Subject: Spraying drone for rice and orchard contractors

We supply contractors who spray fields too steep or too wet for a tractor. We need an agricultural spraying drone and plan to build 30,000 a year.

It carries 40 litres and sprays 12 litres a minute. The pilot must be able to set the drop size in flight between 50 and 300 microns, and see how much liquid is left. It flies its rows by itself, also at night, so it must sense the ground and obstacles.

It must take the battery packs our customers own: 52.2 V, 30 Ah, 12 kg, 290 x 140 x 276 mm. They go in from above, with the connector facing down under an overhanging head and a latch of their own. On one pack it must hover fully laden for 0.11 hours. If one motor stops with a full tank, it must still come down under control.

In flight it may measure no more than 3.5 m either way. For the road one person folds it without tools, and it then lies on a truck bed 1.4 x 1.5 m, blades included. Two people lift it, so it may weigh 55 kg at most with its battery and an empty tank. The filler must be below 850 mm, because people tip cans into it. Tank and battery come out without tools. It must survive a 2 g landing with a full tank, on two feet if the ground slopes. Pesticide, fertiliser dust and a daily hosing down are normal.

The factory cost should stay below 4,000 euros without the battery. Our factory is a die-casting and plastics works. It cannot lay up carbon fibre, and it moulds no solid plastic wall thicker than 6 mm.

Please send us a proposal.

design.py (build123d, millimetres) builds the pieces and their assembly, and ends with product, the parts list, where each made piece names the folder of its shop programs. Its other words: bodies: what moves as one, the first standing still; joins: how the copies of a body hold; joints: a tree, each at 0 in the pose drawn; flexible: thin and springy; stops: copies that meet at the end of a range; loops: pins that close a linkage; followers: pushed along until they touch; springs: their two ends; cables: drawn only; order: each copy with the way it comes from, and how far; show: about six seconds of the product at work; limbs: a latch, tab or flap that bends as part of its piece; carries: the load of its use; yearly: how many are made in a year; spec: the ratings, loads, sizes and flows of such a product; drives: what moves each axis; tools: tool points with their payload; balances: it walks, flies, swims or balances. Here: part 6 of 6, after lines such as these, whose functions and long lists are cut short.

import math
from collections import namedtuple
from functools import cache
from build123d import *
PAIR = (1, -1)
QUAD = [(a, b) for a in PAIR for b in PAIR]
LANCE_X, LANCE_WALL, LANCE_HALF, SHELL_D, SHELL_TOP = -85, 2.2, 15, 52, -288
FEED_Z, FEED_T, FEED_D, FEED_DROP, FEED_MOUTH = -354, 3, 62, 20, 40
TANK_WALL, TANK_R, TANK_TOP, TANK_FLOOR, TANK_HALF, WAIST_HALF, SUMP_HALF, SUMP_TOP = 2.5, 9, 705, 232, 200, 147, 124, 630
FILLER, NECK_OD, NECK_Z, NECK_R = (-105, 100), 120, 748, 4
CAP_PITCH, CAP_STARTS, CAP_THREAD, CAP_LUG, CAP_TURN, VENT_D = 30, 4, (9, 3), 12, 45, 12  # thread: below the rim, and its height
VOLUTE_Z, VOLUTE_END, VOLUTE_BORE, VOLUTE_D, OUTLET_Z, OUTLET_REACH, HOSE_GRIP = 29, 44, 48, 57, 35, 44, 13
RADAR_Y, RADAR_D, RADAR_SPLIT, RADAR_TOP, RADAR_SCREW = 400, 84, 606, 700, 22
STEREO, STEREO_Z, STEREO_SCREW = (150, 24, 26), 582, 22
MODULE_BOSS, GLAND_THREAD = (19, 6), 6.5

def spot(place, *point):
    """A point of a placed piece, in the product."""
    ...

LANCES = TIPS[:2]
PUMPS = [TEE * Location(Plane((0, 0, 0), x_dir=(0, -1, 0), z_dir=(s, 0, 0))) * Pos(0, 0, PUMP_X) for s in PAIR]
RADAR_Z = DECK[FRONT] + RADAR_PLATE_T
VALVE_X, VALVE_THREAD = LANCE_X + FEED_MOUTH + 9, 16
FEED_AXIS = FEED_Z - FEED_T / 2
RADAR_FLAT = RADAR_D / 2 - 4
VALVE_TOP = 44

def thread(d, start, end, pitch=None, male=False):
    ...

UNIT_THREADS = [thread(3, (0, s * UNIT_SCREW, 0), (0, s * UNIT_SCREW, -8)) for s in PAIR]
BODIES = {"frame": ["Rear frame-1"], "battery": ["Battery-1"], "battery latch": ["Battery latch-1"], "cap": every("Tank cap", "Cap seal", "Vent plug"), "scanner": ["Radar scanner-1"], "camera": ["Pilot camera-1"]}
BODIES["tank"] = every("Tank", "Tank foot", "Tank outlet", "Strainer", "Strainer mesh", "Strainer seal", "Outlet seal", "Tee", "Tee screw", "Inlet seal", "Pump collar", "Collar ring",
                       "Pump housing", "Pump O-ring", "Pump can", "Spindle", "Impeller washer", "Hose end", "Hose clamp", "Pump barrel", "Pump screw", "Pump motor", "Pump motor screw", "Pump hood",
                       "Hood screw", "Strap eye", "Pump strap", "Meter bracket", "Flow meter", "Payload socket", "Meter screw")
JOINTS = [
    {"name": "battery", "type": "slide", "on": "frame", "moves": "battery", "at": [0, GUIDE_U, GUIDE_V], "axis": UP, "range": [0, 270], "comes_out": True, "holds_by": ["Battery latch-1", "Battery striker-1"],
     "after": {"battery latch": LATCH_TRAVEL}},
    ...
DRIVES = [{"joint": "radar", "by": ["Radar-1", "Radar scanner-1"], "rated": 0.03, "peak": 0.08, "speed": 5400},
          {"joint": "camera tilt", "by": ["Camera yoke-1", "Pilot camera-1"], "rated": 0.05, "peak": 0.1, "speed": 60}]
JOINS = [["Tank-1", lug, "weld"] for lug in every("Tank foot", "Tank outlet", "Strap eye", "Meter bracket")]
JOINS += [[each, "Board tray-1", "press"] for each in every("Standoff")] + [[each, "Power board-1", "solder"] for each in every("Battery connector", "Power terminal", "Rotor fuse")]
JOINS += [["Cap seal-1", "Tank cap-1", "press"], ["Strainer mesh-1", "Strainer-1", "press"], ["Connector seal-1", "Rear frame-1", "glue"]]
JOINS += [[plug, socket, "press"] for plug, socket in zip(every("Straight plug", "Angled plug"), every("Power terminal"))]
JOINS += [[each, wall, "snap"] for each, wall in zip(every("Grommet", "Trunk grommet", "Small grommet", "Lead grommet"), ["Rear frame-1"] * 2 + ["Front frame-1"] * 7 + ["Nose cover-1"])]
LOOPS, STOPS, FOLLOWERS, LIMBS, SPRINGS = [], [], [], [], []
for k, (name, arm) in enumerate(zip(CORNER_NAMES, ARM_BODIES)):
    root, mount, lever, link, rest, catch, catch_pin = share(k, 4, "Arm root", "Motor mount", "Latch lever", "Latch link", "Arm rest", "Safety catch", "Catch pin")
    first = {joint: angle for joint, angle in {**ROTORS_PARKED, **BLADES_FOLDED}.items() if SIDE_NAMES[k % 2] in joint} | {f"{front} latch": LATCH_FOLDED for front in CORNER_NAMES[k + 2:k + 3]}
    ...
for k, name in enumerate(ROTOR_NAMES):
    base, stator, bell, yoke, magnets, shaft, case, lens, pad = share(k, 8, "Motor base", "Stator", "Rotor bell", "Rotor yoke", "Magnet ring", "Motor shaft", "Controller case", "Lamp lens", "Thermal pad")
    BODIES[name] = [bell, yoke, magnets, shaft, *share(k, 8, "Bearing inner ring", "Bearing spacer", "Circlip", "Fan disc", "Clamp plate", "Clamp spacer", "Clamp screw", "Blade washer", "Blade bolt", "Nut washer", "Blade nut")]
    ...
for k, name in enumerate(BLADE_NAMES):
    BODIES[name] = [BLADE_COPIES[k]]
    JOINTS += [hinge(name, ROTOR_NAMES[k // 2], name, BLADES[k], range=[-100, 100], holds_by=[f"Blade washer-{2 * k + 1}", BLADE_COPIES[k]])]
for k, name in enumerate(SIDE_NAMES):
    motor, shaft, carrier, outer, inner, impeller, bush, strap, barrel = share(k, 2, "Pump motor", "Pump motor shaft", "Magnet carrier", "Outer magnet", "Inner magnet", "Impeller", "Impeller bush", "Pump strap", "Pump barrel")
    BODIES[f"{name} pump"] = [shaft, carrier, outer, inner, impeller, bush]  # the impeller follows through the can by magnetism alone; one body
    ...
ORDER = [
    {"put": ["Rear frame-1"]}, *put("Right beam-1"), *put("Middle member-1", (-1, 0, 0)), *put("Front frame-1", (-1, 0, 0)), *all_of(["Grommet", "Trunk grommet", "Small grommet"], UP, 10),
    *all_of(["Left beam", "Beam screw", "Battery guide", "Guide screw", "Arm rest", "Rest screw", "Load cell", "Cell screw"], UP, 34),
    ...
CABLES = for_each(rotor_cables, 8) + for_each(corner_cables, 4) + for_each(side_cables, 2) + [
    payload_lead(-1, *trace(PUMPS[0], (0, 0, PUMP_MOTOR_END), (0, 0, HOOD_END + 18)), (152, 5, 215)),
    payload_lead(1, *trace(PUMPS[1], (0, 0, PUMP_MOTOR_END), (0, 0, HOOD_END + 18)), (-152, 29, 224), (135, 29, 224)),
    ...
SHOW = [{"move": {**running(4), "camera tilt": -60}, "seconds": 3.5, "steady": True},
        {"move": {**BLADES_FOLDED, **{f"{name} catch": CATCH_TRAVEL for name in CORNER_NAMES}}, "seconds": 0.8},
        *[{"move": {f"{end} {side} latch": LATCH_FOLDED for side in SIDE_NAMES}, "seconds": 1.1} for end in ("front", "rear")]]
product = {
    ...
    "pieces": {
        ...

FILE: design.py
        "Coax gland": {"bought": "cable gland M12 x 1.5 with a slit insert for four leads of 2", "finish": "black plastic", "grams": 3, "threads": [thread(VENT_D, (0, 0, 0), (0, 0, -GLAND_THREAD), male=True)]},
        "Module gasket": {"folder": "module_gasket", "material": "silicone", "finish": "orange rubber"},
        "Module screw": {"bought": "ISO7380 M3x8", "finish": "stainless steel"},
        "Radio board": {"folder": "radio_board", "material": "FR4", "finish": "green"},

        "Avionics board": {"folder": "avionics_board", "material": "FR4", "finish": "green"},
        "Spray board": {"folder": "spray_board", "material": "FR4", "finish": "green"},
        "Module board screw": {"bought": "ISO4762 M2.5x5", "finish": "stainless steel"},
        "Radar plate": {"folder": "radar_plate", "material": "aluminium 6061-T6", "finish": "black anodised"},
        "Radar screw": {"bought": "ISO7380 M4x10", "finish": "stainless steel"},
        "Splash roof": {"folder": "splash_roof", "material": "ASA", "finish": "black plastic"},
        "Roof screw": {"bought": "ISO7380 M4x16", "finish": "stainless steel"},
        "Radar": {"bought": "rotating radar 24 GHz with motor, 24 V 18 W", "finish": "#aeb2b6 plastic", "grams": 420, "threads": [thread(4, (a * RADAR_SCREW, b * RADAR_SCREW, RADAR_Z), (a * RADAR_SCREW, b * RADAR_SCREW, RADAR_Z + 10)) for a, b in QUAD] + [thread(3, (s * STEREO_SCREW / 2, RADAR_FLAT, STEREO_Z), (s * STEREO_SCREW / 2, RADAR_FLAT - 8, STEREO_Z)) for s in PAIR]},
        "Radar scanner": {"bought": "rotating radar 24 GHz with motor, 24 V 18 W", "finish": "aluminium", "grams": 110},
        "Stereo camera": {"bought": "stereo camera bar, 12 V 3 W", "finish": "black plastic", "grams": 95},
        "Stereo screw": {"bought": "ISO4762 M3x25", "finish": "stainless steel"},
        "Nose cover": {"folder": "nose_cover", "material": "ASA", "finish": "#aeb2b6 plastic"},
        "Nose screw": {"bought": "ISO7380 M4x10", "finish": "stainless steel"},
        "Nose pan": {"folder": "nose_pan", "material": "ASA", "finish": "#aeb2b6 plastic"},
        "Spotlight": {"bought": "twin LED spotlight 12 V 10 W", "finish": "#5a5c60 plastic", "grams": 70, "threads": UNIT_THREADS},
        "Camera yoke": {"bought": "pilot camera on a tilt servo gimbal, 12 V 4 W", "finish": "#45484c plastic", "grams": 60, "threads": UNIT_THREADS},
        "Pilot camera": {"bought": "pilot camera on a tilt servo gimbal, 12 V 4 W", "finish": "black plastic", "grams": 45},
        "Sensor screw": {"bought": "ISO7380 M3x8", "finish": "stainless steel"},
    },
    "bodies": BODIES,
    "joins": JOINS,
    "joints": JOINTS,
    "loops": LOOPS,
    "stops": STOPS,
    "limbs": LIMBS,
    "springs": SPRINGS,
    "followers": FOLLOWERS,
    "drives": DRIVES,
    # Output: 90 kg hover at 1,400 rpm and 9 N m a rotor, 150 kg of thrust at the top speed of 1,800 rpm; 41 litres in the tank; 6 L/min a pump against 1.5 bar.
    "tools": [{"on": "Tank-1", "at": [0, 100, 500], "payload_kg": 40}],
    "balances": True,
    # Rails: 52.2 V from the battery (its own switch, fuse and protection; 250 A in a laden hover, 460 A at top speed) through the power board; all converters on it bear 100 V, behind clamps of 97 V.
    #   On the distribution board, six converters of 1 A, each with its current limit: 12 V for flight alone (on its own fuse and trunk), for the sensors (a fuse in every branch), the cameras and either light; 24 V for the radar;
    #   the modules' 3.3 V, 2 A draws on the flight rail or the sensors' through two diodes. Each controller board makes its own 12 V and 3.3 V.
    # Lift motors, 8: each on its 100 A controller board (58 A at top speed, 77 A at the motor's 4,000 W), fed from its own 100 A fuse on the power board by two 8 mm2 wires, with three 8 mm2 phase leads;
    #   a bus lead brings CAN, and a pulse line that stands in if CAN fails.
    # Pumps, 2: 52 V on a 10 A fuse and a pulse line each from the spray board, through the payload cable and socket, which also take 12 V to the flow meter.
    # Atomizers, 2: 52 V, 6.7 A each on a 10 A fuse of the power board, and a pulse line from the spray board through the trunk, by a lead in the rear arm.
    # Load cells, 3: a lead each to the spray board. Lock sensors, 4: a lead each to the avionics board, the rear ones through the trunks.
    # Radars: supply and CAN, the rear one 12 V through the trunk. Cameras: 12 V and a pair of 100BASE-T1 each to the video link on the radio board. Spotlights: 12 V, switched.
    # Antennas, 4: coax through a gland to the radio board.
    # No brakes, encoders or stop button: the radio's stop command shuts the controllers off, and the battery's button cuts all rails.
    "cables": CABLES,
    "order": ORDER,
    "show": SHOW,
    "carries": [{"on": ["Tank-1"], "newtons": 400}],
    "spec": {"size": [None, None, 780], "grams": 50000, "volts": 52.2, "watts": 13000, "run_hours": 0.11,
             "flows": [*[{"of": "water", "bar": 0.05, "in": [*FILLER, TANK_TOP], "out": spot(pump, OUTLET_REACH - 2, 0, OUTLET_Z)} for pump in PUMPS],
                       *[{"of": "water", "bar": 1, "in": spot(lance, VALVE_X, 0, FEED_AXIS + VALVE_TOP - 2), "out": spot(lance, LANCE_X + FEED_DROP, 0, FEED_AXIS - 4), "bore": 3} for lance in LANCES]]},
}
